A specialist maker of small automation equipment, selling through dealers, needs a SCARA robot with a pneumatic gripper. It stands beside a belt in an unpacking cell, picks up wrapped dosimeters, turns each one over a reader and sets it down. The packs are 19 mm wide, weigh up to 100 g and lie near the level of the robot's mounting face. Some customers will fit heavier tools.

Dealers install and repair the robot with hand tools. Parts that wear or run down must be replaceable on site. After a shutdown the robot must know where its axes stand, and the tool must not fall when power fails. The cell is indoors and dry. This is a mid-priced product: cost matters, but not at the expense of speed.

A separate controller has four 200 V three-phase servo amplifiers. The cell supplies air at 6 bar through two 4 mm hoses. The mounting plate has four M8 threads on a 120 mm square and two 6 mm dowels, 120 mm apart, on a line 35 mm ahead of the square's centre. Existing tools clamp onto a 16 mm round end, 25 mm long.

| Need | Target or limit |
|---|---|
| Yearly volume | 1,200 |
| Payload at the tool end | 3 kg |
| Reach | 400 mm |
| Nearest pick point straight ahead | 150 mm or less |
| Working sector at full reach | ±125° or more |
| Vertical travel | 180 mm or more |
| Tool rotation | ±540° or more |
| Top speed, one axis at a time | shoulder 720°/s, elbow 780°/s, lift 1,800 mm/s, tool 3,000°/s |
| 90° shoulder swing, outstretched, 3 kg | 0.5 s or less |
| Repeatability | ±0.02 mm |
| Gap beside an ungripped pack | 2 mm or more each side |
| Mass with gripper | 22 kg or less |
| Height with hoses | 650 mm or less |
| Width of the base | 160 mm or less |

The designer's answer:

**What the swing demands**

The worst case is the arm outstretched with 3 kg. I allow 7 kg for the outer arm, centred 0.29 m out, and 4.7 kg for shaft, gripper and payload at 0.4 m. The inertia is 7 × 0.29² + 4.7 × 0.4² = 1.34 kg m². At 720°/s, or 12.6 rad/s, that is about 106 J. With the inner arm, the motor's rotor and a motor still driving, I size the shoulder's end stops for 148 J. The same masses put about 38 N m of tilting moment on the shoulder bearing.

**Two links and where the elbow motor goes**

Links of 225 and 175 mm give the 400 mm reach. With the elbow at 145° the tool comes in to 129 mm.

The elbow motor could sit in the base and drive through a belt. At the elbow its 1.3 kg adds 1.3 × 0.225² = 0.07 kg m², only 5%. A long belt would add stretch just where ±0.02 mm is wanted, so the motor rides on the outer arm. The elbow reducer hangs upside down in the inner arm, sharing 26 mm of height with the shoulder reducer.

**Shoulder and elbow drives**

Strain wave units avoid the backlash of ordinary gears. Each has its own crossed roller bearing and a working ratio of 51.

- **Shoulder:** 720°/s needs 120 × 51 = 6,120 rpm from a 600 W, 7,000 rpm motor. The drive gives 33 N m rated and 73 N m peak. The reducer sets the rating, since the motor alone would give 1.91 × 51 = 97 N m. With the inner arm, and the motor's rotor as felt through the reducer, I allow 1.7 kg m². At peak, 73 / 1.7 = 43 rad/s², so a 90° swing takes 2 × √(1.57 / 43) = 0.38 s.
- **Elbow:** 780°/s needs 6,630 rpm from a 400 W motor. The drive gives 21 N m rated and 44 N m peak.

The amplifiers' current limits keep both reducers under their momentary torque; the controller must hold repeated peaks to 73 and 44 N m. The bearings' moment ratings belong in the purchase specification.

**One shaft that lifts and turns**

A separate screw beside a splined shaft would need a bracket between them and more width. I use one hollow 16 mm shaft with both ball screw and spline grooves. Turning the screw nut alone lifts it; turning both nuts together rotates it at constant height.

At 1,800 mm/s a 16 mm lead would need 6,750 rpm at the nut. A 20 mm lead needs 5,400, or 5,900 with the tool turning at full speed. That still calls for a 6,000 rpm nut, which the supplier must confirm.

The 150 W lift motor drives through 22 and 24 teeth and gives 150 N rated, against about 46 N of weight. The 100 W tool motor drives through a 5:1 gearhead and 18 to 36 teeth. It needs 5,000 rpm for 3,000°/s and gives 2.9 N m rated, 7 N m peak.

Only 36 mm lies between the lift motor's pulley and the frame's sunken floor, too little for an 80 mm motor. The motor therefore stands above its belt, shaft down, and the brake takes the space below. Its 0.62 N m holds 0.62 × 24/22 × 2π / 0.02 = 212 N, as long as the tool axis does not turn.

**Stops that are spent in an accident**

Urethane rings take the lift's overruns. At shoulder and elbow, rubber thick enough for the energy would use up working angle. Instead, a hardened pin meets a soft steel eye 0.5° beyond the range. The eye bears the drive's peak torque but crushes in a full-speed overrun. At the elbow, with an 8 mm pin, I estimate 4 mm and 12 kN.

At the shoulder, the inner arm and the motor's rotor can raise the energy to 1.7 × 12.57² / 2 = 134 J. A motor still driving at its amplifier's limit gives 1.91 × 51 × 4.5 / 3.5 = 125 N m, and adds 125 × 10.2 / 92 = 14 J while the pin, 92 mm from the axis, crosses the stop's 10.2 mm eye. An eye of S235 would take 107 J in 9.5 mm, at 16 kN, and close at about 107 + 0.7 × 16 = 118 J. A wider one would let the arm swing on into the base gland, which it only just clears. The shoulder's eyes are therefore of S355, which is 1.31 times as strong by tensile strength and 1.51 times by yield point. They take at least 118 × 1.31 = 154 J, by estimate only 4% more than needed, at up to 16 × 1.51 = 24 kN.

That force acts 4.6 mm outside the arm, and the pin's lever grows to about 9.2 mm inside it: 24 × 9.2 = 221 N m. An 8 mm pin would see 4,400 MPa and break. The 12 mm pin sees 1,300 MPa, against about 1,800 for hardened steel, and presses on the arm no harder than 8 mm would at 16 kN. The buffer's two M6 screws bear 25 kN, and the gland plate's edge backs the eye. Over the threads of both, the force presses on the base with 24,000 / 315 = 76 MPa on average.

The elbow's pin is still too thin. Its 12 kN act 6.7 mm outside the frame, and the lever grows to about 10 mm inside it: 12 × 10 = 120 N m, or 2,400 MPa in 8 mm, so the pin may break. A 10 mm pin would see 1,200 MPa, but would leave only 47.5 - 5 - 41.5 = 1 mm of metal beside the motor's well, so room for it has to be worked out.

**Cables past two full joints**

Motor shafts fill the centres of both reducers. Leading cables through would need hollow units and offset motors. One conduit arches over the inner arm instead, between swivelling glands, so the joints bend it but do not twist it.

Two thin air hoses and the gripper's sensor lead run down the 11 mm bore of the shaft. At 540° the shorter hose, 617 mm long, twists 875° a metre. A rotary union would remove that twist, but would need electrical contacts too.

**Taking hold of a 19 mm pack**

The fingertips open to 24 mm and close to 14, so a pack is gripped at half stroke with 2.5 mm free on each side beforehand. Two faces at 42 N and friction of 0.3 hold 25 N. A 100 g pack swung at 12.6 rad/s pulls about 7 N.

**Shapes that suit 1,200 a year**

Base, inner arm and outer frame are A356 sand castings. Milling them from solid would waste most of the metal, and die casting dies could not form the cored hollows simply. Sand asks for draft, rounded corners and 2.5 mm of stock on milled seats. The outer frame's upper seats are cut in one set-up, so the two nuts line up.

The cover is moulded in PC-ABS with a straight pull. Panels and motor plates are laser-cut steel, which needs no dedicated press tools. Pulleys, carrier ring and stop cup are turned from 6061. Motors, reducers, shaft set, belts, brake, glands and gripper cylinder are bought.

**Building and repairing it**

The shoulder motor drops into the base from above, on its flange; the reducer and inner arm follow. The outer frame arrives with its motor and reducer fitted. Spline nut, lift drive, tool drive and screw unit then go in from above. The lift motor, pulley and brake are aligned on the bench and slide as one to tension the belt. Panels, harness, cover and gripper come last.

Absolute encoders keep count from two cells behind a small door. Shoulder buffers unscrew from outside. Elbow buffers lie under the outer arm, which must come off to renew them. The conduit is replaced complete with its cables.

**Check against the brief**

- **Volume, 1,200:** the processes suit it; cost is not costed, and has to be worked out before release.
- **Payload, 3 kg:** drive forces cover it by calculation; bearing ratings and the whole arm are to be tested.
- **Reach:** met, 400 mm.
- **Nearest pick point:** the joints bring the tool axis in to 129 mm. The pack hangs 33 mm beside it, so it lies at 134 mm with the gripper turned sideways, but at 162 mm with it pointing outward. The conduit's bend there is to be tested.
- **Sector:** the shoulder gives ±142° at full reach; the conduit's bend at those ends is to be tested. With both joints near their ends on the same side the outer arm would hit the base gland, so the controller bars that sector.
- **Vertical travel:** met, 200 mm. With the gripper fitted, only the upper 81 mm keeps the fingertips above the mounting face; the rest needs free space below it.
- **Tool rotation:** the axis turns ±720°; hose life at ±540° is to be tested. The lines curl tightly beyond about three quarters of a turn and are wear parts. At ±720° the hoses have no twist in reserve.
- **Speeds:** motor speeds suffice; the lift is to be tested once the fast nut is confirmed.
- **90° swing:** 0.38 s calculated; settling is to be tested.
- **Repeatability:** to be tested.
- **Pack gap:** met, 2.5 mm each side.
- **Mass:** met, 19.4 kg.
- **Height:** met, about 580 mm with hoses.
- **Base width:** met, 142 mm.
- **Mounting, tool end, air and supply:** met; the foot, shaft, fittings and motors match the given interfaces.
- **Indoors and dry:** met; every steel part made for the robot is painted or plated.
- **Power failure:** missed. The brake holds the screw nut against over four times the weight, but the tool axis has no brake. The weight turns the shaft with 46 × 0.02 / 2π = 0.15 N m, and only friction in the tool drive keeps it from screwing itself down through the held nut. The tool motor must therefore have a spring-applied brake too; only 8 mm is free above that motor, so room for it has to be worked out.
- **Position after shutdown:** the battery-backed encoders keep count, provided that the cells are changed with the controller on. How long the cells last is not shown, and has to be worked out from the encoders' standby current.
- **Site repair:** to be tested. Cells, tool hoses and shoulder buffers are easy to reach; the belts, elbow buffers and conduit take long, and the axes may then need setting to zero with gauges.

The crushing stops and the conduit's tightest bends are also to be tested.

**A tool that may sink, an elbow that may overrun**

Neither the tool motor's brake nor a stronger elbow pin is in the model that follows. Both hold up the release: the first because a loaded tool could come down on a hand, the second because the outer arm could break past its stop.

design.py (build123d, millimetres) builds the pieces and their assembly, and ends with product, the parts list, where each made piece names the folder of its shop programs. Its other words: bodies: what moves as one, the first standing still; joins: how the copies of a body hold; joints: a tree, each at 0 in the pose drawn; flexible: thin and springy; couples: gears, screws, belts and cables; order: each copy with the way it comes from, and how far; show: about six seconds of the product at work; stands: false if it is held, hung or bolted down; mounted: what a wall, door or bench holds; yearly: how many are made in a year; spec: the ratings, loads, sizes and flows of such a product; drives: what moves each axis; tools: tool points with their payload; unit: two parts of one bought reducer or screw; harnesses: wires and cables with their ends, holds and runs, cut to length; tolerances: datums, sizes and fits that matter, by piece. Part 1 of 4:

FILE: design.py
"""Four-axis SCARA robot, 400 mm reach and 3 kg payload, with a pneumatic gripper.

Each link is drawn about its own joint axis, with x along the link and z as the height over the mounting face.
An outline runs anticlockwise round a list of circles (x, y, r); a negative r is a hollow.
"""
import math
from collections import namedtuple
from functools import cache

from build123d import *


UP, DOWN = (0, 0, 1), (0, 0, -1)
STANDING, HANGING = (Align.CENTER, Align.CENTER, Align.MIN), (Align.CENTER, Align.CENTER, Align.MAX)
Holes = namedtuple("Holes", "name kind d depth into at")  # kind: drill, flat, ream, sink, tap (blind) or tap through


def ring_of(circle, angles, z, x=0):
    """Points on a bolt circle of that diameter."""
    return [(x + circle / 2 * math.cos(math.radians(a)), circle / 2 * math.sin(math.radians(a)), z) for a in angles]


def evenly(count, first=0):
    return [first + 360 * k / count for k in range(count)]


def pairs(xs, y, z):
    """Points on both sides of the middle line."""
    return [(x, side * y, z) for x in xs for side in (1, -1)]


def mirrored(circles):
    return [(x, -y, r) for x, y, r in reversed(circles)]


def oblong(x0, x1, half, r):
    return [(x1 - r, half - r, r), (x0 + r, half - r, r), (x0 + r, r - half, r), (x1 - r, r - half, r)]


def lean(height, angle):
    return height * math.tan(math.radians(angle))


# ---------------------------------------------------------------- Axes and pose
INNER_LINK, OUTER_LINK = 225, 175
J1_LIMIT, J2_LIMIT, STROKE, J4_LIMIT = 142, 145, 200, 720
J1_POSE, J2_POSE, J4_POSE = 33, -117, -12

# ---------------------------------------------------------------- Shop sizes
THIN, MEDIUM, THICK, HEAVY = 1.52, 3.04, 4.76, 9.53  # sheet gauges
BEND_R, BEND_K = 1.5, 0.38
STOCK, DRAFT, CAST_FILLET = 2.5, 1.5, 3  # sand castings
LEAD_IN, PILOT_PLAY, RUN_PLAY, GLUE_PLAY = 0.5, 0.03, 0.04, 0.1
PITCH = {3: 0.5, 4: 0.7, 5: 0.8, 6: 1}  # ISO 261 coarse
CLEAR = {3: 3.4, 4: 4.5, 5: 5.5, 6: 6.6, 8: 9}  # ISO 273 medium
HEAD_ROOM = {3: 6.5, 4: 8, 5: 10, 8: 18}
SINK = {3: 6.8, 4: 9.1, 5: 11.3, 6: 13.5}  # for ISO 10642 heads
DRILL_POINT = 0.3  # length of a 118 degree point, in diameters

# ---------------------------------------------------------------- Base
BASE_TOP, BOX_TOP, BOX_STEP_X, BOX_BACK = 174, 169, 70, 132
BASE_DRAFT = 1.1
BASE_FLANK = [(128, 47, 6), (108, -17, 70), (58, 76, -30), (0, 0, 60)]
BASE_PLAN = [*BASE_FLANK, (-6, 0, 60), *mirrored(BASE_FLANK)]
FOOT, FOOT_HIGH, FOOT_CORNER, FOOT_SQUARE, FOOT_SEAT = 142, 14, 12, 120, 12.5
PAD_X, PAD_HALF, PAD_TOP = 84, 60, 84
DRAINS_X, DRAIN_WIDE, DRAIN_DEEP = (28, 112), 6.35, 3  # grooves across the mounting face
FOOT_RELIEF, FOOT_RELIEF_HIGH = oblong(-100, -69, 32, 10), 7
ROOM_FLANK = [(112, 33, 10), (72, 65, -30), (58, 76, -40), (0, 0, 50)]
ROOM_PLAN = [*ROOM_FLANK, (-6, 0, 50), *mirrored(ROOM_FLANK)]
ROOM_FLOOR, ROOM_ROOF, ROOM_DRAFT = 15, 160, 0.5
GLAND_X, GLAND_TURN = 99, -90
HATCH, MOTOR_WAY, CONDUIT_WAY = oblong(-44, 114, 33, 16), oblong(-32, 32, 32, 7), [(GLAND_X, 0, 22.5), (GLAND_X, -16, 11.5)]

# ---------------------------------------------------------------- Inner arm
ARM_UNDER, ARM_TOP, SHOULDER_TOP, ELBOW_UNDER = 176, 206, 234, 166
ARM_R, ARM_EDGE = 58.5, 2
WAIST = (80, 91, -60)  # clears the base's gland with a stop buffer crushed flat
ARM_PLAN = [(INNER_LINK, 0, ARM_R), WAIST, (0, 0, ARM_R), *mirrored([WAIST])]
SHOULDER_SWEEP, SHOULDER_OVAL = [(52.5, SHOULDER_TOP), (66, 214), (92, ARM_TOP), (172, ARM_TOP)], 0.9  # control points (r, z); width over length
ELBOW_BOSS = [(ARM_UNDER, -2, 52.5), (ELBOW_UNDER, -4, 49)]  # z, offset toward the shoulder, radius
SHOULDER_SHIFT, SHOULDER_LEDGE = -3, (35, 54, 224, 28)  # the boss leans to the back, and has a step in each side: bearing, radius, z, slope of its wall
SHOULDER_POCKET_R, SHOULDER_POCKET_ROOF, ELBOW_POCKET_R, ELBOW_POCKET_FLOOR = 51, 211, 42.5, 185.5
TUNNEL = [(202, 38, 10), (84, 70, -45), (42, 18, 12), (92, 0, -13), (148, 18, 12), (180, 17, -11)]  # leaves metal round the stop pin and behind the elbow's buffers
TUNNEL_Z = (183, 199)

# ---------------------------------------------------------------- Outer arm
SEAM, FRAME_TOP, FRAME_UNDER, FRAME_BOSS_UNDER, CONE_UNDER = 247, 250, 221, 208, 191
OUTER_R, CONE_R, FRAME_EDGE = 59, (17, 30), 5
OUTER_FLANK = [(202, 27.5, 17), (45, -541.5, 600)]
OUTER_PLAN = [(142, 0, 80), *OUTER_FLANK, (0, 0, OUTER_R), *mirrored(OUTER_FLANK)]
COVER_TOP, COVER_WALL, COVER_DRAFT, COVER_EDGE = 386, 2.5, 3, 4
COVER_ROOT = COVER_WALL / 2  # fillet where the ledges and the shaft well meet the hood
HOOD_FLANK = [(199, 22, 17), (54, -271.4, 330)]
HOOD_PLAN = [*HOOD_FLANK, (0.5, 0, 55), *mirrored(HOOD_FLANK)]
NOSE_ARC = [(222, 291), (165, 352), (102, COVER_TOP)]
SLOPE_X, SLOPE = 12, 32  # where the top falls away to the back, and how steeply
LEDGES, LEDGE_SPLIT, LEDGE_FALL = [(-55, 318, 6), (220, 310, 4)], 62, 7  # back and front: x, z, bevel
LIP_INSET = COVER_WALL + 0.5  # the frame's lip inside the cover
SHAFT_WELL_R, SHAFT_WELL_Z, WELL_WALL = 21, 316, 2
STRIPE, STRIPE_DRAFT, STRIPE_GAP = 41.5, 1, 0.3  # the slot down the cover's back, at the seam
WINDOW = [(83, 36, 6), (0.5, 0, 42), (83, -36, 6)]
COVER_SCREW_FRONT, COVER_SCREW_BACK, EAR_R = (86, 35), (54, 23.5), 5.5  # (x, y) on the top; (way down the slope, y)

# ---------------------------------------------------------------- Shoulder and elbow drives
Servo = namedtuple("Servo", "square pilot circle screw flange shaft shaft_long body cap cap_long rotor bearing")
J1_MOTOR = Servo(60, 50, 70, 5, 6, 14, 30, 104, 41, 20, 30, (15, 35, 11))
J2_MOTOR = J1_MOTOR._replace(body=76)
J3_MOTOR = Servo(40, 30, 46, 4, 5, 8, 25, 62, 36, 18, 19, (9, 20, 6))
J4_MOTOR = J3_MOTOR._replace(body=50, shaft_long=15)
PILOT_HIGH, GEARHEAD_LONG, GEARHEAD_SHAFT, GEARHEAD_RATIO = 2.5, 35, 10, 5
Reducer = namedtuple("Reducer", "d circle out_d out_circle cup long")  # hat-type strain wave units, sizes 20 and 17
J1_GEAR, J2_GEAR, GEAR_RATIO = Reducer(90, 84, 70, 62, 50.8, 34), Reducer(80, 74, 60, 54, 43.2, 32.5), 51
GEAR_BRIM, GEAR_FLANGE, GEAR_TEETH = 3, 19.5, 10
J1_SEAT, J2_SEAT, DECK = 185, 211, 13  # the reducers' fixed faces, and the wall between reducer and motor
J1_OUT, J2_OUT, OUT_WEB = J1_SEAT + J1_GEAR.long, J2_SEAT - J2_GEAR.long, 6
FLANGE_D, FLANGE_UNDER, FLANGE_RIM = 96, J1_SEAT - DECK, 3
SEAL_D, SEAL_WIDE, SEAL_WAY, SEAL_PRESS = 24, 6, 19, 0.2  # ISO 6194 lip seal 14 x 24 x 6, rubber outside
ORING, ORING_GROOVE = (56, 2), (2.7, 1.5)  # bore and cord; ISO 3601-2 face groove, wide and deep
CAM_WEB = 6  # between the motor shaft's end and the washer in the wave generator
SHOULDER_CAP, ELBOW_CAP, CAP_GAP, CAP_SEAT = (88, 76), (80, 68), 0.3, 3.1  # caps: diameter and screw circle
J2_MOTOR_Z, PILOT_SEAT = J2_SEAT + DECK, PILOT_HIGH + 1
KEY, SMALL_KEY, KEY_LONG, SMALL_KEYWAY = 5, 3, 10, 1.4  # DIN 6885 on shafts of 14 and 10, JIS B 1301 on the J3 motor's 8; depth in the hub

# ---------------------------------------------------------------- Stops of J1 and J2, and the axes' zeros
# A hardened pin meets a bolted buffer of soft steel. Its eye bears the drive's peak torque; an overrun at speed crushes it, and the buffer is then renewed.
# A J1 buffer lies against the edge of the gland plate, and its two screws bear 25 kN in shear; those of J2 lie in milled pockets at the ends of the pin's race.
J1_STOP_D, J2_STOP_D, STOP_LONG, STOP_PRESS = 12, 8, 40, 0.03  # ISO 8734
J1_STOP_R, J1_STOP_TIP = 92, 162
J2_STOP_R, J2_STOP_TIP = 47.5, 197
Buffer = namedtuple("Buffer", "bore d long tail thick screw screws")  # eye: bore and diameter; tail: middle and radius; screws: size and places
J1_BUFFER, J2_BUFFER = Buffer(10.2, 22, 37, 9, THICK, 6, (17.5, 32.5)), Buffer(6, 10, 10.5, 6, HEAVY, 4, (10.5,))
OVERRUN, BUFFER_PLAY = 0.5, 0.2  # degrees from the end of the range to a buffer, and its play in its seat
RUN_OUT_WIDE, RUN_OUT_FLOOR = 13.5, J1_STOP_TIP - 1  # the J1 pin's tip runs on in a notch
STOP_BOSS_R, STOP_BOSS_UNDER = 8, 149  # inside the base, under the J1 buffers' screws
RACE_WIDE, RACE_FLOOR = 12, J2_STOP_TIP - 1
RACE_ANGLE = J2_LIMIT + OVERRUN + math.degrees((J2_STOP_D / 2 + J2_BUFFER.d - RACE_WIDE / 2) / J2_STOP_R)


def j1_overrun(side, way):
    """The point (x, y) on the base so far along the J1 pin's way, from where its axis stands as it meets the buffer."""
    start = math.radians(180 - J1_LIMIT - OVERRUN)
    middle = start - J1_BUFFER.bore / 2 / J1_STOP_R
    return J1_STOP_R * math.cos(start) + way * math.sin(middle), side * (J1_STOP_R * math.sin(start) - way * math.cos(middle))


def buffer_plan(size):
    return [(0, 0, size.d / 2), (size.long, 0, size.tail)]


RUN_OUTS = [[j1_overrun(side, way) for way in (0, J1_BUFFER.bore)] for side in (1, -1)]
J1_EYE, J1_TAIL_TURN = j1_overrun(1, (J1_STOP_D + J1_BUFFER.d) / 2), -math.degrees(math.asin((J1_BUFFER.d / 2 - J1_BUFFER.tail) / J1_BUFFER.long))
J2_EYE, J2_TAIL_TURN = ring_of(2 * J2_STOP_R, [J2_LIMIT + OVERRUN + math.degrees((J2_STOP_D + J2_BUFFER.d) / 2 / J2_STOP_R)], 0, INNER_LINK)[0], -132
J1_BUFFERS = [Pos(J1_EYE[0], side * J1_EYE[1], BOX_TOP) * Rot(0, 0, side * J1_TAIL_TURN) for side in (1, -1)]
J2_BUFFERS = [Pos(J2_EYE[0], side * J2_EYE[1], RACE_FLOOR) * Rot(0, 0, side * J2_TAIL_TURN) for side in (1, -1)]
BUFFER_POCKETS = [[(*tuple((place * Pos(x, y)).position)[:2], r + BUFFER_PLAY) for x, y, r in buffer_plan(J2_BUFFER)] for place in J2_BUFFERS]
# Mastering: at zero a gauge block slides from the inner arm's slot into the base's, and a pin passes through the inner arm into the frame.
# A gauge on two dowels under the frame takes the shaft's end and its flat.
GAUGE_WIDE, GAUGE_DEEP, GAUGE_PIN, SHAFT_GAUGE = 8, 4, 5, (140, 25)
BASE_GAUGE_SLOT, ARM_GAUGE_SLOT = oblong(-74, -56, GAUGE_WIDE / 2, 3), oblong(56, 82, GAUGE_WIDE / 2, 3)

# ---------------------------------------------------------------- Screw-spline shaft and its drives
SHAFT_D, SHAFT_BORE, SHAFT_END, SHAFT_TOP, LEAD = 16, 11, 150, 540, 20
COLLAR_D, COLLAR_WIDE, COLLAR_Z, SLIT = 35, 10, (175, SHAFT_TOP - 10), 1.5
# Each collar bears on a snap ring DIN 7993 A 16, which its counterbore keeps in the shaft's groove
SNAP_WIRE, SNAP_GAP, SNAP_GROOVE, SNAP_GROOVE_R, SNAP_BORE, SNAP_SUNK = 1.6, 3, 14.4, 0.9, 17.7, 3.3
SNAP_Z = (COLLAR_Z[0] + SNAP_SUNK - SNAP_WIRE / 2, SHAFT_TOP - SNAP_SUNK + SNAP_WIRE / 2)
Ring = namedtuple("Ring", "bore d high")
# The urethane buffers are free to bulge. From top speed with 3 kg, 16.5 J, the upper gives 3.8 mm at 12 kN and the lower 3.2 mm.
LOWER_BUFFER, UPPER_BUFFER, BUFFER_SUNK, BULGE_ROOM = Ring(18, 26, 7), Ring(18, 32, 8), 0.5, (31, 3)  # room: diameter and depth in the cone
MOUTH_BUSH, GRIP_FLANGE = (10, 20, 1, 10), 15  # bore, flange, its thickness, length; the flange covers the snap ring
HOSE_D, TOOL_HOSE_D = 4, 1.8  # each of the tool's air lines is a 4 mm chafe sleeve with a 1.8 x 1.2 hose loose in it, which bears the twist of J4
LINE_HOLES, GRIP_PRESS = [(2, 2, HOSE_D), (0, -2.8, HOSE_D), (-2.6, 1.6, 2.6)], 0.2  # x, y, diameter: two sleeved hoses and the sensor's lead in the shaft's end
SPLINE_GROOVES, SHAFT_FLAT = evenly(4, 45), 7.4
NUT_RING, NUT_FLANGE, NUT_CIRCLE = (48, 21), (64, 6), 56  # both rotary nuts: diameter and length
NUT_JOURNAL, NUT_RACE, NUT_ANGLES = 37, 42, evenly(6, 30)
SPLINE_SEAT, SPLINE_FACE, SPLINE_HEAD, SPLINE_LONG = 234, 250, 39.5, 50
SCREW_SEAT, SCREW_FACE, SCREW_HEAD, SCREW_LONG, SCREW_SPIGOT, SPIGOT_LONG = 287, 277, 32, 40, 19, 1.5
TOWER_TOP, TOWER_BORE = 282.5, 66
TOWERS = [(35.5, 58, 50, 10.6), (35.5, -58, -50, 10.6), (34.5, 171, 18, 9)]  # radius, from, through, wide; the third stands in the belts' loops and takes their pull
CARRIER_D, CARRIER_TOP, CARRIER_BORE, CARRIER_SPIGOT = 82, 289, 44, 5
# The stop cup bridges the turning screw nut. The nut's six flange screws hold it, each in a window of its wall.
CUP_SEAT, CUP_FLANGE, CUP_WALL, CUP_PLAY = SCREW_SEAT + NUT_FLANGE[1], 4, 2.5, 0.3
CUP_SHOULDER, CUP_BEVEL, CUP_ROOF, CUP_WINDOW = 314.5, 3.5, SCREW_FACE + SCREW_LONG + 0.5, (9.5, 26.5)  # window: wide, and the radius that its round end lies on
LOWER_BUFFER_SEAT, UPPER_BUFFER_SEAT = CONE_UNDER + BULGE_ROOM[1] + BUFFER_SUNK, CUP_ROOF + 3
NOSE_BORES = [(TOWER_BORE, SPLINE_SEAT), (NUT_RING[0], 218), (33, 199), (20, CONE_UNDER)]  # diameter and floor
BELT_PITCH, BELT_WIDE, BELT_BACK, PITCH_LINE = 5, 10, 1.6, 0.57  # HTD 5M (ISO 13050)
GROOVE_DEEP, GROOVE_R, GROOVE_FLARE, TOOTH_R, RIM_STOCK = 2.2, 1.6, 7, 0.5, 0.1  # its groove: bottom radius, flank angle, tip radius
J3_TEETH, J4_TEETH = (24, 22), (36, 18)  # on the nut and on the motor
J3_X, J4_X = OUTER_LINK - 70, OUTER_LINK - 119.1  # set by belts of 255 and 375 mm
PULLEY_WIDE, PULLEY_FLANGE, PULLEY_BORE = 11, 1.5, 17
J3_PULLEY_Z, J4_PULLEY_Z, J3_PLATE_Z, J4_PLATE_Z = SCREW_FACE - PULLEY_FLANGE - PULLEY_WIDE, SPLINE_FACE, 278.5, 266
J3_SLOTS, J4_SLOTS, J3_PLATE, J4_PLATE, PILLAR = (15, 32), (13, 26), (51, 77), (44, 65), 10
# A motor plate slides forward to take its belt, and is drawn back by a spring balance while its four screws are tightened.
SLACKEN, TIGHTEN = 2.5, 1.5
J3_PLATE_RELIEF = 6  # off its front corners, so that it slides past the junction board's standoff
BRAKE_D, BRAKE_LONG, BRAKE_CIRCLE, BRAKE_BORE, BRAKE_GRIP, BRAKE_STEM, BRAKE_SQUARE = 48, 14, 42, 22, 9, 20, 16
BRAKE_POST, BRAKE_STANDOFF, BRAKE_EAR_R, BRAKE_LEAD = (21, 10), 30, 5.5, -30  # the brake hangs from the J3 motor plate; its lead's angle
BRAKE_SEAT, STEM_END, SQUARE_LONG = J3_PLATE_Z - BRAKE_STANDOFF - MEDIUM, 235, 9
WELL_R, BELT_WAY, BELT_FLOOR, SUMP_FLOOR = 41.5, oblong(10, 162, 31, 10), 243, 227
SUMPS = [[(J3_X + 3, 0, 26), (J3_X - 1, 0, 26), (129, -15, 8)], oblong(56, 73, 17, 6)]  # the first takes the brake and its lead
NOSE_HOLLOW = [(0, 290), (31, 290), (29, 236.5), (21.5, 236.5), (20.5, 220.5), (14, 220.5), (13, 200.5), (0, 200.5)]  # as cast: (r, z)
FACED = [(30, 79), (79, 132), (132, 204)]  # from and to x: the tops of the J4 pillars, the J3 pillars and the towers
PAD_WIDE, PADS = 16, [((34, side * 41), (77, side * 41)) for side in (1, -1)]  # milled pads under the posts: from, to

# ---------------------------------------------------------------- Spine panel and what it carries
PANEL_FRONT, PANEL_HALF, PANEL_TOP, PANEL_ROUND = 94, 44.5, COVER_TOP - COVER_WALL, 22
PANEL_KNEE = SLOPE_X + lean(COVER_WALL, SLOPE / 2)
PANEL_ANGLES = [SLOPE, 90 - SLOPE - COVER_DRAFT, -35, 35, 90 + COVER_DRAFT]
PANEL_LEGS = [PANEL_FRONT - PANEL_KNEE, 68, 29, 9]  # top, slope, upper stripe, joggle; the lower stripe ends on the seam
PANEL_FOOT, PANEL_FOOT_SCREW, LIP_BACK = (42, 56, -27), (-34, 35.5), -24  # foot: inner and outer radius, toe
GLAND_DOWN, GLAND_THREAD, GLAND_BORE, SLEEVE_CAP, SLEEVE_LONG, SLEEVE_RIBS = 25, 32, 23, 30, 94, 7
# Both glands are swivels: the conduit ends in a spindle on two rows of balls, and is bent but not twisted by J1 and J2.
CONDUIT_D, GLAND_FLAT, SPINDLE_JOURNAL, SPINDLE_RACE = 21.4, 15, 24.5, 27.5  # the flat on the body's thread keys it and its anchor to the panel
SPIRAL_BORE, SPIRAL_WIDE, SPIRAL_THICK, SLEEVE_RING = 23.6, 11, (4.4, 2.8), (30, 12)  # the bend guard thins toward its end ring
ANCHOR_D, ANCHOR_WIDE, ANCHOR_LEGS, ANCHOR_ANGLES, TIE_NOTCH = 41, 12, (8.5, 17.5, 11), (90, 60, -60), (4, 2)  # a washer under each gland's nut, with a tongue for a tie
ARM_SLEEVE_BEND, BASE_SLEEVE_BEND = (43, -156), (14, 140)  # degrees bent, and toward where
TOOL_SOCKET, BUTTON, LAMP, AIR_OUTLETS = (30, 29, 16), (30, -34, 12), (30, -12, 8), [(78, 20, 12), (81, -4, 12)]  # x, y, thread
OUTLET_FITTINGS = [("Angled fitting-1", 45, 12), ("Straight fitting-1", 0, 0)]  # degrees leant, and toward where
POST_X, POST_Y, POST_WIDE, POST_FOOT, POST_FLANGE = 57, 46.5, 18, 40, 17.5
POST_TOE, POST_SCREW_Y, POST_TOP_SCREW_Y, POST_SCREWS_X = 33.5, 38.5, 36.5, (POST_X - 15, POST_X + 15)
ARM_BOARD, ARM_BOARD_SCREWS_X, STANDOFF = (36, 137, -44, -22.5), (*POST_SCREWS_X, 132), 50
DRIVER_WAY = 8  # through that board to the screws of the motor plates
BOARD_THICK, BOARD_CORNER, BOARD_HOLE, SPOT_Z = 1.6, 3, 3.2, SEAM + THIN
PANEL_PLAY, SLACK_HOLE = 0.3, 5  # round a panel fitting; for M4 across bends
CLINCH_HOLE, CLINCH_EDGE = 5.4, 6.5  # for an M4 clinch nut
ON_TOP = Pos(0, 0, PANEL_TOP)
ON_SLOPE = Pos(PANEL_KNEE, 0, PANEL_TOP) * Rot(0, -SLOPE, 0)
COVER_SCREWS = [*[ON_TOP * Pos(p) for p in pairs(COVER_SCREW_FRONT[:1], COVER_SCREW_FRONT[1], 0)],
                *[ON_SLOPE * Pos(p) for p in pairs([-COVER_SCREW_BACK[0]], COVER_SCREW_BACK[1], 0)]]

# ---------------------------------------------------------------- Plates on the base
BOTTOM_PLATE, BOTTOM_SEAT, PLATE_GAP = oblong(-56, 126, 45, 14), 6, 0.5
REAR, WINDOW_DEEP = Plane(origin=(BOX_BACK, 0, 0), x_dir=UP, z_dir=(1, 0, 0)).location, 14
GLAND_PLATE = oblong(71, 128, J1_EYE[1] - J1_BUFFER.d / 2 - BUFFER_PLAY, 3)
REAR_PANEL, REAR_WINDOW = oblong(9, 165, 50, 5), oblong(22, 150, 39.5, 10)  # x is the height here
POWER_SOCKET, SIGNAL_SOCKET = (122, -19.5, 41.3, 31.75, 33), (122, 21.5, 38.1, 29.4, 29.5)  # MIL-DTL-5015 shells 22 and 20: z, y, flange, holes, body
AIR_INLETS, EARTH_STUD, LUG_THICK = [(87, 6, 12), (87, 27, 12)], (87, -24), 0.8
DOOR_Z, DOOR, DOOR_WAY, DOOR_SCREW_Y = 48, (52, 82), (36, 54), 36
HOLDER, HOLDER_FLANGE, HOLDER_SCREW, CELL_APART = (40, 58, 18), (76, 3.5), (12, 33.5), 17  # a closed case behind the door; flange: long, thick
BASE_BOARD, BASE_STANDOFF = (46, 108, -27, 27), 8
BASE_BOARD_SCREWS = pairs((BASE_BOARD[0] + 4.5, BASE_BOARD[1] - 4.5), BASE_BOARD[3] - 4.5, 0)

# ---------------------------------------------------------------- Gripper, about the shaft
GRIP_X, GRIP_BODY, GRIP_Z, GUIDE = 33, (27.6, 42), (123, 176), (17, 50, 114)  # guide: thick, long, underside
JAW, JAW_GAP, JAW_STROKE, JAW_SCREWS_Z = (10, 8, 94), 26, 5, (99.5, 108.5)  # jaw: wide, thick, tip
FINGER_BACK, FINGER_STEP = 31, (JAW_GAP / 2 + JAW[1], JAW[2])  # y, and (y, z)
PACK_WIDE, FINGER_TIP_R = 19, 3  # a wrapped dosimeter, gripped at half the jaws' stroke
FINGER_PLAN = [(FINGER_BACK - 1, 112.5, 1), (13, 112.5, 1), ((PACK_WIDE + JAW_STROKE) / 2 + FINGER_TIP_R, 84, FINGER_TIP_R), (FINGER_BACK - 2, 92, 2)]
FINGER_WIDE, FINGER_SEAT, FINGER_RELIEF = 12, 25.5, 4
CLAMP_BACK, CLAMP_FACE, CLAMP_Z, GRIP_SCREW_Y = -18, GRIP_X - GRIP_BODY[0] / 2, (153, COLLAR_Z[0]), 13
CLAMP_MID, CLAMP_SCREW_X, CLAMP_SCREW_SEAT = sum(CLAMP_Z) / 2, -12.3, 7.5
PORTS, SWITCH_Z = [(GRIP_X - 8, 143), (GRIP_X - 8, 155)], 140

# ---------------------------------------------------------------- Hole patterns
FOOT_HOLES = Holes("mounting holes", "drill", CLEAR[8], FOOT_HIGH + 1, UP, pairs((-FOOT_SQUARE / 2, FOOT_SQUARE / 2), FOOT_SQUARE / 2, 0))
FLANGE_ANGLES = [side * a for a in (12, 75, 105, 165) for side in (1, -1)]  # one pair stands closer, so that the flange fits one way only
FLANGE_TAPS = Holes("motor flange", "tap through", 5, FLANGE_UNDER - ROOM_ROOF, DOWN, ring_of(79, FLANGE_ANGLES, FLANGE_UNDER))
BOTTOM_TAPS = Holes("bottom plate", "tap through", 4, ROOM_FLOOR - BOTTOM_SEAT, UP, pairs((-20, 15, 108), 38.5, BOTTOM_SEAT))
GLAND_PLATE_TAPS = Holes("gland plate", "tap through", 5, BOX_TOP - ROOM_ROOF + 1, DOWN, pairs((GLAND_X - 17, GLAND_X + 17), 23, BOX_TOP))
J1_BUFFER_TAPS = Holes("J1 stop buffers", "tap", J1_BUFFER.screw, 12.5, DOWN, [tuple((place * Pos(x, 0)).position) for place in J1_BUFFERS for x in J1_BUFFER.screws])
J2_BUFFER_TAPS = Holes("J2 stop buffers", "tap", J2_BUFFER.screw, 8, DOWN, [tuple((place * Pos(x, 0)).position) for place in J2_BUFFERS for x in J2_BUFFER.screws])
REAR_TAPS = Holes("rear panel", "tap", 4, 8.5, (-1, 0, 0), [p for z in (16, 87, 158) for p in pairs([BOX_BACK], 45, z)])
BASE_EARTH_SEAT = Holes("earth lug", "flat", 12, 4.5, (-1, 0, 0), [(BOX_BACK, 0, 154)])  # opens into the window
BASE_EARTH_TAP = Holes("earth screw", "tap through", 4, 6, (-1, 0, 0), [(x - BASE_EARTH_SEAT.depth, y, z) for x, y, z in BASE_EARTH_SEAT.at])
J1_STOP_HOLE = Holes("stop pin", "ream", J1_STOP_D - STOP_PRESS, J1_STOP_TIP + STOP_LONG - ARM_UNDER, UP, [(J1_STOP_R, 0, ARM_UNDER)])
J2_STOP_HOLE = Holes("stop pin", "ream", J2_STOP_D - STOP_PRESS, J2_STOP_TIP + STOP_LONG - FRAME_BOSS_UNDER, UP, [(J2_STOP_R, 0, FRAME_BOSS_UNDER)])
ARM_ZERO_HOLE = Holes("J2 zero pin", "ream", GAUGE_PIN, ARM_TOP - ELBOW_UNDER, DOWN, [(INNER_LINK - J2_STOP_R, 0, ARM_TOP)])
FRAME_ZERO_HOLE = Holes("J2 zero pin", "ream", GAUGE_PIN, 7, UP, [(-J2_STOP_R, 0, FRAME_BOSS_UNDER)])
SHAFT_GAUGE_HOLES = Holes("shaft gauge", "ream", GAUGE_PIN, 7, UP, pairs(SHAFT_GAUGE[:1], SHAFT_GAUGE[1], FRAME_UNDER + 2))
SHOULDER_CAP_TAPS = Holes("shoulder cap", "tap", 3, 6, DOWN, ring_of(SHOULDER_CAP[1], evenly(4), SHOULDER_TOP - CAP_SEAT))
ELBOW_CAP_TAPS = Holes("elbow cap", "tap", 3, 6, UP, ring_of(ELBOW_CAP[1], evenly(4), ELBOW_UNDER + CAP_SEAT, INNER_LINK))
J1_OUT_HOLES = Holes("J1 output", "drill", CLEAR[3], OUT_WEB, DOWN, ring_of(J1_GEAR.out_circle, evenly(16, 11.25), J1_OUT + OUT_WEB))
J2_OUT_HOLES = Holes("J2 output", "drill", CLEAR[3], OUT_WEB, UP, ring_of(J2_GEAR.out_circle, evenly(16, 11.25), J2_OUT - OUT_WEB, INNER_LINK))
J1_GEAR_TAPS = Holes("J1 reducer", "tap", 3, 6.5, DOWN, ring_of(J1_GEAR.circle, evenly(12), J1_SEAT))
J2_GEAR_TAPS = Holes("J2 reducer", "tap", 3, 6.5, UP, ring_of(J2_GEAR.circle, evenly(12), J2_SEAT))
J1_MOTOR_TAPS = Holes("J1 motor", "tap through", 5, DECK, UP, ring_of(J1_MOTOR.circle, evenly(4, 45), FLANGE_UNDER))
J2_MOTOR_TAPS = Holes("J2 motor", "tap through", 5, DECK, UP, ring_of(J2_MOTOR.circle, evenly(4, 45), J2_SEAT))
SPLINE_TAPS = Holes("spline nut", "tap", 4, 7.2, DOWN, ring_of(NUT_CIRCLE, NUT_ANGLES, SPLINE_SEAT, OUTER_LINK))
TOWER_NOTCHES = Holes("room for tap and driver", "flat", 16.2, 20.5, DOWN, pairs([OUTER_LINK], NUT_CIRCLE / 2, TOWER_TOP))
SCREW_NUT_TAPS = Holes("screw nut", "tap through", 4, SCREW_SEAT - TOWER_TOP + CARRIER_SPIGOT, DOWN, ring_of(NUT_CIRCLE, NUT_ANGLES, SCREW_SEAT))
CUP_HOLES = Holes("screw nut", "drill", CLEAR[4], CUP_FLANGE, DOWN, [(x, y, CUP_SEAT + CUP_FLANGE) for x, y, _ in SCREW_NUT_TAPS.at])
TOWER_TAPS = Holes("carrier ring", "tap", 4, 11, DOWN, ring_of(74, (62, 104, -104, -62), TOWER_TOP, OUTER_LINK))
J3_PLATE_TAPS = Holes("J3 motor plate", "tap", 4, 8, DOWN, pairs((J3_X - J3_SLOTS[0], J3_X + J3_SLOTS[0]), J3_SLOTS[1], J3_PLATE_Z))
J4_PLATE_TAPS = Holes("J4 motor plate", "tap", 4, 8, DOWN, pairs((J4_X - J4_SLOTS[0], J4_X + J4_SLOTS[0]), J4_SLOTS[1], J4_PLATE_Z))
BRAKE_FIXING = Holes("brake", "drill", CLEAR[3], BRAKE_GRIP, UP, ring_of(BRAKE_CIRCLE, evenly(3), BRAKE_SEAT - BRAKE_GRIP))
PANEL_FOOT_TAPS = Holes("spine panel", "tap", 4, 10, DOWN, pairs(PANEL_FOOT_SCREW[:1], PANEL_FOOT_SCREW[1], SEAM))
POST_TAPS = Holes("panel posts", "tap", 3, 6, DOWN, pairs(POST_SCREWS_X, POST_SCREW_Y, SEAM))
STANDOFF_TAP = Holes("board standoff", "tap", 3, 7, DOWN, [(ARM_BOARD_SCREWS_X[2], -POST_SCREW_Y, SPOT_Z)])
EARTH_TAP = Holes("earth screw", "tap", 4, 8, DOWN, [(10, 47.5, FRAME_TOP + 4)])
GATE_RELIEF = Holes("room for the cover's gate", "flat", 10, FRAME_TOP - SEAM + 0.6, DOWN, [(NOSE_ARC[0][0] - 5.9, 0, FRAME_TOP)])
J3_PULLEY_HOLES = Holes("screw nut", "drill", CLEAR[4], PULLEY_WIDE + PULLEY_FLANGE, UP, ring_of(25, evenly(6), J3_PULLEY_Z))
J4_PULLEY_HOLES = Holes("spline nut", "drill", CLEAR[4], 7, DOWN, ring_of(30, evenly(6), J4_PULLEY_Z + 7))
GRIP_TAPS = Holes("gripper", "tap", 4, 9, (-1, 0, 0), pairs([CLAMP_FACE], GRIP_SCREW_Y, CLAMP_MID))
FINGER_HOLES = Holes("jaw", "drill", CLEAR[4], FINGER_SEAT - FINGER_STEP[0], (0, -1, 0), [(0, FINGER_SEAT, z) for z in JAW_SCREWS_Z])


def over(holes, kind, d, mouth, floor, shift=0):
    """Another upright pattern on the same centres, from mouth to floor."""
    return Holes(holes.name, kind, d, abs(floor - mouth), UP if floor > mouth else DOWN, [(x + shift, y, mouth) for x, y, _ in holes.at])


def pinch_holes(z, half):
    """Counterbore, clearance hole and thread for an M4 screw across a slit."""
    across = (0, -1, 0)
    return [Holes("clamp screw", "flat", 7.5, half - CLAMP_SCREW_SEAT, across, [(CLAMP_SCREW_X, half, z)]),
            Holes("clamp screw", "flat", CLEAR[4], CLAMP_SCREW_SEAT, across, [(CLAMP_SCREW_X, CLAMP_SCREW_SEAT, z)]),
            Holes("clamp screw", "tap through", 4, half, across, [(CLAMP_SCREW_X, 0, z)])]


def tip_radius(teeth):
    return teeth * BELT_PITCH / math.tau - PITCH_LINE


def set_screw_tap(r, z):
    """Into a pulley's bore, opposite its key."""
    return Holes("set screw", "tap through", 4, r - 3, (1, 0, 0), [(-r, 0, z)])


J3_SET_SCREW, J4_SET_SCREW = set_screw_tap(BRAKE_STEM / 2, J3_PULLEY_Z - PULLEY_FLANGE - 2.3), set_screw_tap(tip_radius(J4_TEETH[1]), J4_PULLEY_Z + PULLEY_WIDE / 2)
BASE_HOLES = [FOOT_HOLES, over(FOOT_HOLES, "flat", HEAD_ROOM[8], FOOT_HIGH + CAST_FILLET + 1, FOOT_SEAT),
              Holes("dowels", "ream", 6, 7, UP, pairs([-35], FOOT_SQUARE / 2, 0)), FLANGE_TAPS, BOTTOM_TAPS, GLAND_PLATE_TAPS, J1_BUFFER_TAPS, REAR_TAPS, BASE_EARTH_SEAT, BASE_EARTH_TAP]
FLANGE_HOLES = [over(FLANGE_TAPS, "flat", HEAD_ROOM[5], J1_SEAT, FLANGE_UNDER + 7), over(FLANGE_TAPS, "drill", CLEAR[5], FLANGE_UNDER + 7, FLANGE_UNDER),
                J1_GEAR_TAPS, over(J1_MOTOR_TAPS, "tap through", 5, J1_SEAT, FLANGE_UNDER)]
INNER_ARM_HOLES = [over(J1_OUT_HOLES, "flat", HEAD_ROOM[3], SHOULDER_TOP - CAP_SEAT, J1_OUT + OUT_WEB), J1_OUT_HOLES, SHOULDER_CAP_TAPS,
                   over(J2_OUT_HOLES, "flat", HEAD_ROOM[3], ELBOW_UNDER + CAP_SEAT, J2_OUT - OUT_WEB), J2_OUT_HOLES, ELBOW_CAP_TAPS, J1_STOP_HOLE, ARM_ZERO_HOLE, J2_BUFFER_TAPS]
FRAME_HOLES = [J2_GEAR_TAPS, J2_MOTOR_TAPS, SPLINE_TAPS, TOWER_TAPS, J3_PLATE_TAPS, J4_PLATE_TAPS, PANEL_FOOT_TAPS, POST_TAPS, GATE_RELIEF,
               J2_STOP_HOLE, FRAME_ZERO_HOLE, over(SHAFT_GAUGE_HOLES, "flat", PILLAR, FRAME_UNDER, SHAFT_GAUGE_HOLES.at[0][2]), SHAFT_GAUGE_HOLES,
               *[over(tap, "flat", PILLAR, tap.at[0][2] + 2 * STOCK, tap.at[0][2]) for tap in (STANDOFF_TAP, EARTH_TAP)], STANDOFF_TAP, EARTH_TAP]
CARRIER_HOLES = [SCREW_NUT_TAPS, over(TOWER_TAPS, "drill", CLEAR[4], CARRIER_TOP, TOWER_TOP, -OUTER_LINK)]
SPLINE_PULLEY_HOLES = [over(J4_PULLEY_HOLES, "flat", HEAD_ROOM[4], J4_PULLEY_Z + PULLEY_WIDE, J4_PULLEY_Z + J4_PULLEY_HOLES.depth), J4_PULLEY_HOLES]
COLLAR_HOLES = pinch_holes(COLLAR_WIDE / 2, 15.5)
CLAMP_HOLES = [*pinch_holes(CLAMP_MID, GRIP_BODY[1] / 2), GRIP_TAPS,
               Holes("set screw", "tap through", 4, GRIP_BODY[1] / 2 - SHAFT_FLAT, (0, -1, 0), [(0, GRIP_BODY[1] / 2, CLAMP_MID)])]
FINGER_BORES = Holes("jaw", "flat", 7.5, FINGER_BACK - FINGER_SEAT, (0, -1, 0), [(0, FINGER_BACK, z) for z in JAW_SCREWS_Z])


# ================================================================ Features that many pieces share
def tangents(circles):
    """For each circle of an outline: the points where the outline meets it, is half way round it and leaves it."""
    ways = [math.atan2(b[1] - a[1], b[0] - a[0]) - math.acos((a[2] - b[2]) / math.dist(a[:2], b[:2]))
            for a, b in zip(circles, circles[1:] + circles[:1])]
    arcs = []
    for (x, y, r), come, go in zip(circles, ways[-1:] + ways, ways):
        turn = (go - come) % math.tau if r > 0 else -((come - go) % math.tau)
        arcs.append([(x + r * math.cos(a), y + r * math.sin(a)) for a in (come, come + turn / 2, go)])
    return arcs


def outline(circles, z=0, inset=0):
    """A sketch at height z: arcs of the circles, joined by their tangents."""
    arcs = tangents([(x, y, r - inset) for x, y, r in circles])
    with BuildSketch(Plane.XY.offset(z)) as sketch:
        with BuildLine():
            for arc, following in zip(arcs, arcs[1:] + arcs[:1]):
                ThreePointArc(*arc)
                Line(arc[2], following[0])
        make_face()
    return sketch.sketch


def disc(d, z, x=0, y=0):
    with BuildSketch(Plane(origin=(x, y, z))) as sketch:
        Circle(d / 2)
    return sketch.sketch


def hexagon(across_flats, z):
    with BuildSketch(Plane.XY.offset(z)) as sketch:
        RegularPolygon(across_flats / 2, 6, major_radius=False)
    return sketch.sketch


def half_section(points, x=0):
    """A sketch to revolve, from (r, z) points about an upright axis at x."""
    with BuildSketch(Plane.XZ) as sketch:
        with BuildLine():
            Polyline(*[(x + r, z) for r, z in points], close=True)
        make_face()
    return sketch.sketch


def tube_section(bore, d, z0, z1):
    return half_section([(bore / 2, z0), (d / 2, z0), (d / 2, z1), (bore / 2, z1)])


def block(x0, x1, y0, y1, z0, z1, mode=Mode.ADD):
    with Locations((x0, y0, z0)):
        Box(x1 - x0, y1 - y0, z1 - z0, align=Align.MIN, mode=mode)


def pilot_depth(holes):
    """A blind thread is drilled three pitches deeper than it is tapped."""
    return holes.depth + 3 * PITCH[holes.d]


def reamer_drill(d):
    return round(d - 0.2, 1)


def sink_mouth(holes):
    return next(mouth for size, mouth in SINK.items() if CLEAR[size] == holes.d)


def drill(*patterns):
    """Cuts the hole patterns out of the part that is being built."""
    for holes in patterns:
        r, deep = holes.d / 2, holes.depth
        wall = [(r, 0), (r, deep), (0, deep)]
        if holes.kind == "tap":
            core = holes.d - PITCH[holes.d]
            wall[2:] = [(core / 2, deep), (core / 2, pilot_depth(holes)), (0, pilot_depth(holes) + DRILL_POINT * core)]
        elif holes.kind == "ream":
            core = reamer_drill(holes.d)
            wall = [(r + LEAD_IN, 0), (r, LEAD_IN), (r, deep), (core / 2, deep), (core / 2, deep + 1), (0, deep + 1 + DRILL_POINT * core)]
        elif holes.kind == "sink":
            wall[:1] = [(sink_mouth(holes) / 2, 0), (r, sink_mouth(holes) / 2 - r)]
        tool = Solid.revolve(half_section([(0, 0), *wall]).face(), 360, Axis.Z)
        add([Plane(origin=at, z_dir=holes.into).location * tool for at in holes.at], mode=Mode.SUBTRACT)


def seat(d, mouth, floor, x=0):
    """Cuts an upright round seat with a lead-in chamfer at its mouth."""
    inward = math.copysign(LEAD_IN, floor - mouth)
    wall = [(0, mouth), (d / 2 + LEAD_IN, mouth), (d / 2, mouth + inward), (d / 2, floor), (0, floor)]
    revolve(half_section(wall, x), Axis((x, 0, 0), UP), mode=Mode.SUBTRACT)


def edges_at(part, z):
    return [e for e in part.edges() if all(abs((e @ t).Z - z) < 1e-3 for t in (0, 0.3, 0.7))]


def inside_corners(part):
    """The edges at which two faces meet in a hollow corner."""
    solid, faces, corners = part.solid(), {}, []
    for face in solid.faces():
        for edge in face.edges():
            faces.setdefault(edge, []).append(face)
    for edge, sides in faces.items():
        a, b = (side.normal_at(edge @ 0.5) for side in (sides[0], sides[-1]))
        if a.get_angle(b) > 30 and solid.is_inside(edge @ 0.5 + (a - b) * 0.05):
            corners.append(edge)
    return corners


# ================================================================ Outer bodies of the links
@cache
def base_body():
    """The base's outside as cast, with stock on the foot, the top and the back."""
    high = BASE_TOP + 2 * STOCK
    with BuildPart() as body:
        extrude(outline(oblong(-FOOT / 2, FOOT / 2, FOOT / 2, FOOT_CORNER), -STOCK), FOOT_HIGH + STOCK, taper=DRAFT)
        fillet(edges_at(body, FOOT_HIGH), 1)
        extrude(outline(oblong(PAD_X, BOX_BACK + STOCK, PAD_HALF, 5), -STOCK), PAD_TOP + STOCK, taper=BASE_DRAFT)
        fillet(edges_at(body, PAD_TOP), 2)
        extrude(outline(BASE_PLAN, -STOCK, -lean(high, BASE_DRAFT)), high, taper=BASE_DRAFT)
        fillet([e for e in edges_at(body, FOOT_HIGH) if max(abs((e @ 0.5).X), abs((e @ 0.5).Y)) < FOOT / 2 - 2 and (e @ 0.5).length < 85], CAST_FILLET)
    return body.part


@cache
def inner_arm_body():
    """A waisted beam that swells into the shoulder boss above and has the elbow boss below."""
    reach = INNER_LINK + 2 * ARM_R
    with BuildPart() as boss:
        for z, offset, r in ELBOW_BOSS:
            with BuildSketch(Plane(origin=(INNER_LINK + offset, 0, z))):
                Circle(r)
        loft()
        fillet(edges_at(boss, ELBOW_UNDER), 4)
    with BuildPart() as body:
        with BuildSketch(Plane.YZ.offset(SHOULDER_SHIFT)):
            with BuildLine():
                Bezier(*SHOULDER_SWEEP)
                Polyline(SHOULDER_SWEEP[-1], (reach, ARM_TOP), (reach, ELBOW_UNDER), (0, ELBOW_UNDER), (0, SHOULDER_TOP), SHOULDER_SWEEP[0])
            make_face()
        revolve(axis=Axis((SHOULDER_SHIFT, 0, 0), UP))
        scale(by=(1, SHOULDER_OVAL, 1), about=(0, 0, 0))
        extrude(outline(ARM_PLAN, ARM_UNDER), SHOULDER_TOP - ARM_UNDER + 1, taper=DRAFT, mode=Mode.INTERSECT)
        flanks = [f for f in body.faces() if abs(f.normal_at().Z - math.sin(math.radians(DRAFT))) < 1e-3]
        rim = [e for f in flanks for e in f.edges() if min((e @ 0).Z, (e @ 1).Z) > ARM_TOP - 0.1]
        fillet(rim, ARM_EDGE)
        fillet(edges_at(body, SHOULDER_TOP), ARM_EDGE)
        add(boss.part)
        fillet([e for e in edges_at(body, ARM_UNDER) if e.is_closed], ARM_EDGE)
        bearing, r, z, slope = SHOULDER_LEDGE
        with BuildSketch(*[Plane.XZ.rotated((0, 0, side * bearing)) for side in (1, -1)]) as ledges:
            Polygon((r, z), (2 * r, z), (2 * r, SHOULDER_TOP), (r - lean(SHOULDER_TOP - z, slope), SHOULDER_TOP), align=None)
            fillet(ledges.vertices().sort_by_distance((r, z))[0], 1)
        extrude(amount=ARM_R, both=True, mode=Mode.SUBTRACT)
    return body.part


@cache
def frame_body():
    """The outer frame below the seam: tray, elbow boss and the cone round the shaft."""
    with BuildPart() as body:
        extrude(outline(OUTER_PLAN, FRAME_UNDER, lean(SEAM - FRAME_UNDER, DRAFT) + 0.1), SEAM - FRAME_UNDER, taper=-DRAFT)
        fillet(edges_at(body, FRAME_UNDER), FRAME_EDGE)
        revolve(half_section([(0, SEAM), (OUTER_R, SEAM), (OUTER_R - lean(SEAM - FRAME_BOSS_UNDER, DRAFT), FRAME_BOSS_UNDER), (0, FRAME_BOSS_UNDER)]), Axis.Z)
        with Locations((OUTER_LINK, 0, CONE_UNDER)):
            Cone(*CONE_R, FRAME_UNDER - CONE_UNDER, align=STANDING)
        root = [e for e in edges_at(body, FRAME_UNDER) if e.is_closed]
        fillet(root + edges_at(body, CONE_UNDER), CAST_FILLET)
    return body.part


@cache
def cover_body(wall):
    """The cover as a solid, less a wall all round: a hood with a sloping nose, and a skirt that stands out in two ledges."""
    high, reach = COVER_TOP - SEAM + 1, 2 * OUTER_R
    with BuildSketch(Plane.XZ) as side_view:
        with BuildLine():
            ThreePointArc(*NOSE_ARC)
            Polyline(NOSE_ARC[2], (SLOPE_X, COVER_TOP), (-reach, COVER_TOP - lean(reach + SLOPE_X, SLOPE)),
                     (-reach, FRAME_UNDER), (NOSE_ARC[0][0], FRAME_UNDER), NOSE_ARC[0])
        make_face()
        back, front = side_view.vertices().group_by(Axis.Y)[-1].sort_by(Axis.X)
        fillet(front, 40)
        fillet(side_view.vertices().sort_by_distance(back)[0], BEND_R + THIN + COVER_WALL)
        if wall:
            offset(amount=-wall)
    skirts = []
    for (x, z, bevel), keep in zip(LEDGES, (Keep.BOTTOM, Keep.TOP)):
        with BuildPart() as skirt:
            extrude(outline(OUTER_PLAN, SEAM, wall), high, taper=COVER_DRAFT)
            split(bisect_by=Plane(origin=(x, 0, z - wall)).rotated((0, LEDGE_FALL, 0)), keep=Keep.BOTTOM)
            chamfer(skirt.faces().sort_by(lambda f: f.normal_at().Z)[-1].edges(), bevel - 0.6 * wall)
            if wall:
                bevels = [e for f in skirt.faces() if 0.4 < f.normal_at().Z < 0.95 for e in f.edges()]
                fillet([e for e in bevels if bevels.count(e) == 1], COVER_ROOT)
            split(bisect_by=Plane.YZ.offset(LEDGE_SPLIT), keep=keep)
        skirts.append(skirt.part)
    with BuildPart() as body:
        extrude(outline(HOOD_PLAN, SEAM, wall), high, taper=COVER_DRAFT)
        extrude(side_view.sketch, reach, both=True, mode=Mode.INTERSECT)
        flanks = [f for f in body.faces() if abs(f.normal_at().Z - math.sin(math.radians(COVER_DRAFT))) < 1e-3]
        fillet([e for f in flanks for e in f.edges() if min((e @ 0).Z, (e @ 1).Z) > SEAM + 1], COVER_EDGE - wall)
        for skirt in skirts:
            add(skirt)
        if not wall:
            fillet(inside_corners(body), COVER_ROOT)
    return body.part

# ================================================================ Castings
@cache
def base_room():
    """What the base's core leaves hollow."""
    high = ROOM_ROOF - ROOM_FLOOR
    with BuildPart() as boss:
        extrude(outline([(x, 0, STOP_BOSS_R) for x in J1_BUFFER.screws]), STOP_BOSS_UNDER - BOX_TOP)
        fillet(edges_at(boss, STOP_BOSS_UNDER - BOX_TOP), CAST_FILLET)
    with BuildPart() as room:
        extrude(outline(ROOM_PLAN, ROOM_FLOOR, -lean(high, ROOM_DRAFT)), high, taper=ROOM_DRAFT)
        fillet(edges_at(room, ROOM_FLOOR) + edges_at(room, ROOM_ROOF), CAST_FILLET)
        add([place * boss.part for place in J1_BUFFERS], mode=Mode.SUBTRACT)
        extrude(outline(HATCH, -2 * STOCK), ROOM_FLOOR + 3 * STOCK)
        for way in (outline(MOTOR_WAY, ROOM_ROOF - STOCK, STOCK), outline(CONDUIT_WAY, ROOM_ROOF - 2 * STOCK)):
            extrude(way, BASE_TOP - ROOM_ROOF + 4 * STOCK)
    return room.part


@cache
def make_base():
    with BuildPart() as base:
        add(base_body())
        add(base_room(), mode=Mode.SUBTRACT)
        block(-FOOT, BOX_BACK, -FOOT, FOOT, 0, BASE_TOP, Mode.INTERSECT)
        with BuildSketch(Plane.XZ):  # the cable box lies a sloping step lower
            Polygon((BOX_STEP_X, BOX_TOP), (FOOT, BOX_TOP), (FOOT, BASE_TOP), (BOX_STEP_X - (BASE_TOP - BOX_TOP), BASE_TOP), align=None)
        extrude(amount=FOOT, both=True, mode=Mode.SUBTRACT)
        extrude(outline(MOTOR_WAY, BASE_TOP), ROOM_ROOF - BASE_TOP - 1, mode=Mode.SUBTRACT)
        extrude(outline(BASE_GAUGE_SLOT, BASE_TOP), -GAUGE_DEEP, mode=Mode.SUBTRACT)
        extrude(outline(FOOT_RELIEF), FOOT_RELIEF_HIGH, mode=Mode.SUBTRACT)
        with Locations(*[(x, 0) for x in DRAINS_X]):
            Box(DRAIN_WIDE, 2 * FOOT, DRAIN_DEEP, align=STANDING, mode=Mode.SUBTRACT)
        seat(FLANGE_D, BASE_TOP, FLANGE_UNDER)
        extrude(outline(BOTTOM_PLATE, 0, -PLATE_GAP), BOTTOM_SEAT, mode=Mode.SUBTRACT)
        extrude(REAR * outline(REAR_WINDOW), -WINDOW_DEEP, mode=Mode.SUBTRACT)
        for ends in RUN_OUTS:
            extrude(outline([(*p, RUN_OUT_WIDE / 2) for p in ends], RUN_OUT_FLOOR), BOX_TOP - RUN_OUT_FLOOR, mode=Mode.SUBTRACT)
        drill(*BASE_HOLES)
    return base.part


@cache
def inner_arm_room():
    """The inner arm's core: a pocket for each reducer, and a tunnel on each side of the middle rib."""
    with BuildPart() as room:
        for side in (TUNNEL, mirrored(TUNNEL)):
            extrude(outline(side, TUNNEL_Z[0]), TUNNEL_Z[1] - TUNNEL_Z[0])
        fillet(edges_at(room, TUNNEL_Z[0]) + edges_at(room, TUNNEL_Z[1]), CAST_FILLET)
        for x, r, floor, mouth in ((0, SHOULDER_POCKET_R, SHOULDER_POCKET_ROOF, ARM_UNDER - STOCK), (INNER_LINK, ELBOW_POCKET_R, ELBOW_POCKET_FLOOR, ARM_TOP + STOCK)):
            with BuildPart() as pocket:
                extrude(disc(2 * r, floor, x), mouth - floor)
                fillet(edges_at(pocket, floor), CAST_FILLET)
    return room.part


@cache
def make_inner_arm():
    with BuildPart() as arm:
        add(inner_arm_body())
        add(inner_arm_room(), mode=Mode.SUBTRACT)
        seat(J1_GEAR.out_d, SHOULDER_POCKET_ROOF, J1_OUT)
        seat(J2_GEAR.out_d, ELBOW_POCKET_FLOOR, J2_OUT, INNER_LINK)
        extrude(disc(SHOULDER_CAP[0] + 2 * CAP_GAP, SHOULDER_TOP - CAP_SEAT), 2 * CAP_SEAT, mode=Mode.SUBTRACT)
        extrude(disc(ELBOW_CAP[0] + 2 * CAP_GAP, ELBOW_UNDER + CAP_SEAT, INNER_LINK), -2 * CAP_SEAT, mode=Mode.SUBTRACT)
        with BuildSketch(Plane.XY.offset(RACE_FLOOR)):  # the elbow's stop pin runs in this race; a buffer stands in each end
            with BuildLine(mode=Mode.PRIVATE):
                race = CenterArc((INNER_LINK, 0), J2_STOP_R, -RACE_ANGLE, 2 * RACE_ANGLE)
            SlotArc(race, RACE_WIDE)
        extrude(amount=STOP_LONG, mode=Mode.SUBTRACT)
        for pocket in BUFFER_POCKETS:
            extrude(outline(pocket, RACE_FLOOR), STOP_LONG, mode=Mode.SUBTRACT)
        extrude(outline(ARM_GAUGE_SLOT, ARM_UNDER), GAUGE_DEEP, mode=Mode.SUBTRACT)
        drill(*INNER_ARM_HOLES)
    return arm.part


@cache
def frame_casting():
    """The outer frame as cast, with stock on its seats."""
    def pillar(sketch, top, floor=BELT_FLOOR):
        extrude(sketch, floor - 1 - top - STOCK, taper=-DRAFT)

    with BuildPart() as frame:
        add(frame_body())
        boss_r = OUTER_R - lean(SEAM - FRAME_BOSS_UNDER, DRAFT)
        with Locations((0, 0, FRAME_BOSS_UNDER - STOCK)):
            Cone(boss_r - lean(STOCK, DRAFT), boss_r, STOCK, align=STANDING)
        extrude(outline(OUTER_PLAN, SEAM, 0.2), FRAME_TOP - SEAM, taper=DRAFT)
        extrude(outline(BELT_WAY, BELT_FLOOR), FRAME_TOP - BELT_FLOOR, taper=-2, mode=Mode.SUBTRACT)
        fillet(edges_at(frame, BELT_FLOOR), CAST_FILLET)
        for sump in SUMPS:
            extrude(outline(sump, SUMP_FLOOR), FRAME_TOP - SUMP_FLOOR, taper=-2, mode=Mode.SUBTRACT)
        fillet(edges_at(frame, SUMP_FLOOR), CAST_FILLET)
        revolve(half_section([(0, FRAME_TOP), (WELL_R - 1.5, FRAME_TOP), (WELL_R - STOCK, J2_MOTOR_Z + STOCK), (0, J2_MOTOR_Z + STOCK)]), Axis.Z, mode=Mode.SUBTRACT)
        for (radius, start, through, wide), floor in zip(TOWERS, (BELT_FLOOR, BELT_FLOOR, SUMP_FLOOR)):
            with BuildSketch(Plane.XY.offset(TOWER_TOP + STOCK), mode=Mode.PRIVATE) as tower:
                with BuildLine(mode=Mode.PRIVATE):
                    arc = CenterArc((OUTER_LINK, 0), radius, start, through)
                SlotArc(arc, wide)
            pillar(tower.sketch, TOWER_TOP, floor)
        for side in (1, -1):
            pillar(outline([(J4_X + end * J4_SLOTS[0], side * J4_SLOTS[1], PILLAR / 2) for end in (1, -1)], J4_PLATE_Z + STOCK), J4_PLATE_Z)
        for x, y, z in J3_PLATE_TAPS.at:
            pillar(disc(PILLAR, z + STOCK, x, y), z)
        x, y, z = EARTH_TAP.at[0]
        pillar(disc(PILLAR - 0.5, z + STOCK, x, y), z)
        revolve(half_section(NOSE_HOLLOW, OUTER_LINK), Axis((OUTER_LINK, 0, 0), UP), mode=Mode.SUBTRACT)
    return frame.part


@cache
def make_outer_frame():
    above = TOWER_TOP + 2 * STOCK
    with BuildPart() as frame:
        add(frame_casting())
        block(-OUTER_R, OUTER_R, -OUTER_R, OUTER_R, ARM_UNDER, FRAME_BOSS_UNDER, Mode.SUBTRACT)
        for (x0, x1), z in zip(FACED, (J4_PLATE_Z, J3_PLATE_Z, TOWER_TOP)):
            block(x0, x1, -OUTER_R, OUTER_R, z, above, Mode.SUBTRACT)
        with BuildSketch(Plane.XY.offset(SEAM)):  # rebate for the cover and seat for the spine panel, behind which a sill stays
            add(outline(OUTER_PLAN, 0, -1) - outline(OUTER_PLAN, 0, LIP_INSET))
            for x, mode in ((LIP_BACK, Mode.ADD), (SILL_X, Mode.SUBTRACT)):
                with Locations((x, 0)):
                    Rectangle(OUTER_R, 3 * OUTER_R, align=(Align.MAX, Align.CENTER), mode=mode)
        extrude(amount=FRAME_TOP - SEAM, mode=Mode.SUBTRACT)
        for a, b in PADS:
            extrude(outline([(*a, PAD_WIDE / 2), (*b, PAD_WIDE / 2)], SEAM), above - SEAM, mode=Mode.SUBTRACT)
        extrude(disc(2 * WELL_R, J2_MOTOR_Z), above - J2_MOTOR_Z, mode=Mode.SUBTRACT)
        seat(J2_MOTOR.pilot, J2_MOTOR_Z, J2_MOTOR_Z - PILOT_SEAT)
        seat(J2_GEAR.d, FRAME_BOSS_UNDER, J2_SEAT)
        seat(SEAL_D, J2_SEAT, J2_SEAT + SEAL_WIDE)
        extrude(disc(SEAL_WAY, J2_SEAT), DECK, mode=Mode.SUBTRACT)
        revolve(tube_section(sum(ORING) - ORING_GROOVE[0], sum(ORING) + ORING_GROOVE[0], J2_SEAT, J2_SEAT + ORING_GROOVE[1]), Axis.Z, mode=Mode.SUBTRACT)
        for d, floor in NOSE_BORES:
            extrude(disc(d, floor, OUTER_LINK), above - floor, mode=Mode.SUBTRACT)
        extrude(disc(BULGE_ROOM[0], CONE_UNDER, OUTER_LINK), BULGE_ROOM[1], mode=Mode.SUBTRACT)
        extrude(disc(LOWER_BUFFER.d + GLUE_PLAY, LOWER_BUFFER_SEAT, OUTER_LINK), -BUFFER_SUNK, mode=Mode.SUBTRACT)
        seat(TOWER_BORE, TOWER_TOP, SPLINE_SEAT, OUTER_LINK)
        seat(NUT_RING[0], SPLINE_SEAT, NOSE_BORES[1][1], OUTER_LINK)
        drill(TOWER_NOTCHES, *FRAME_HOLES)
    return frame.part
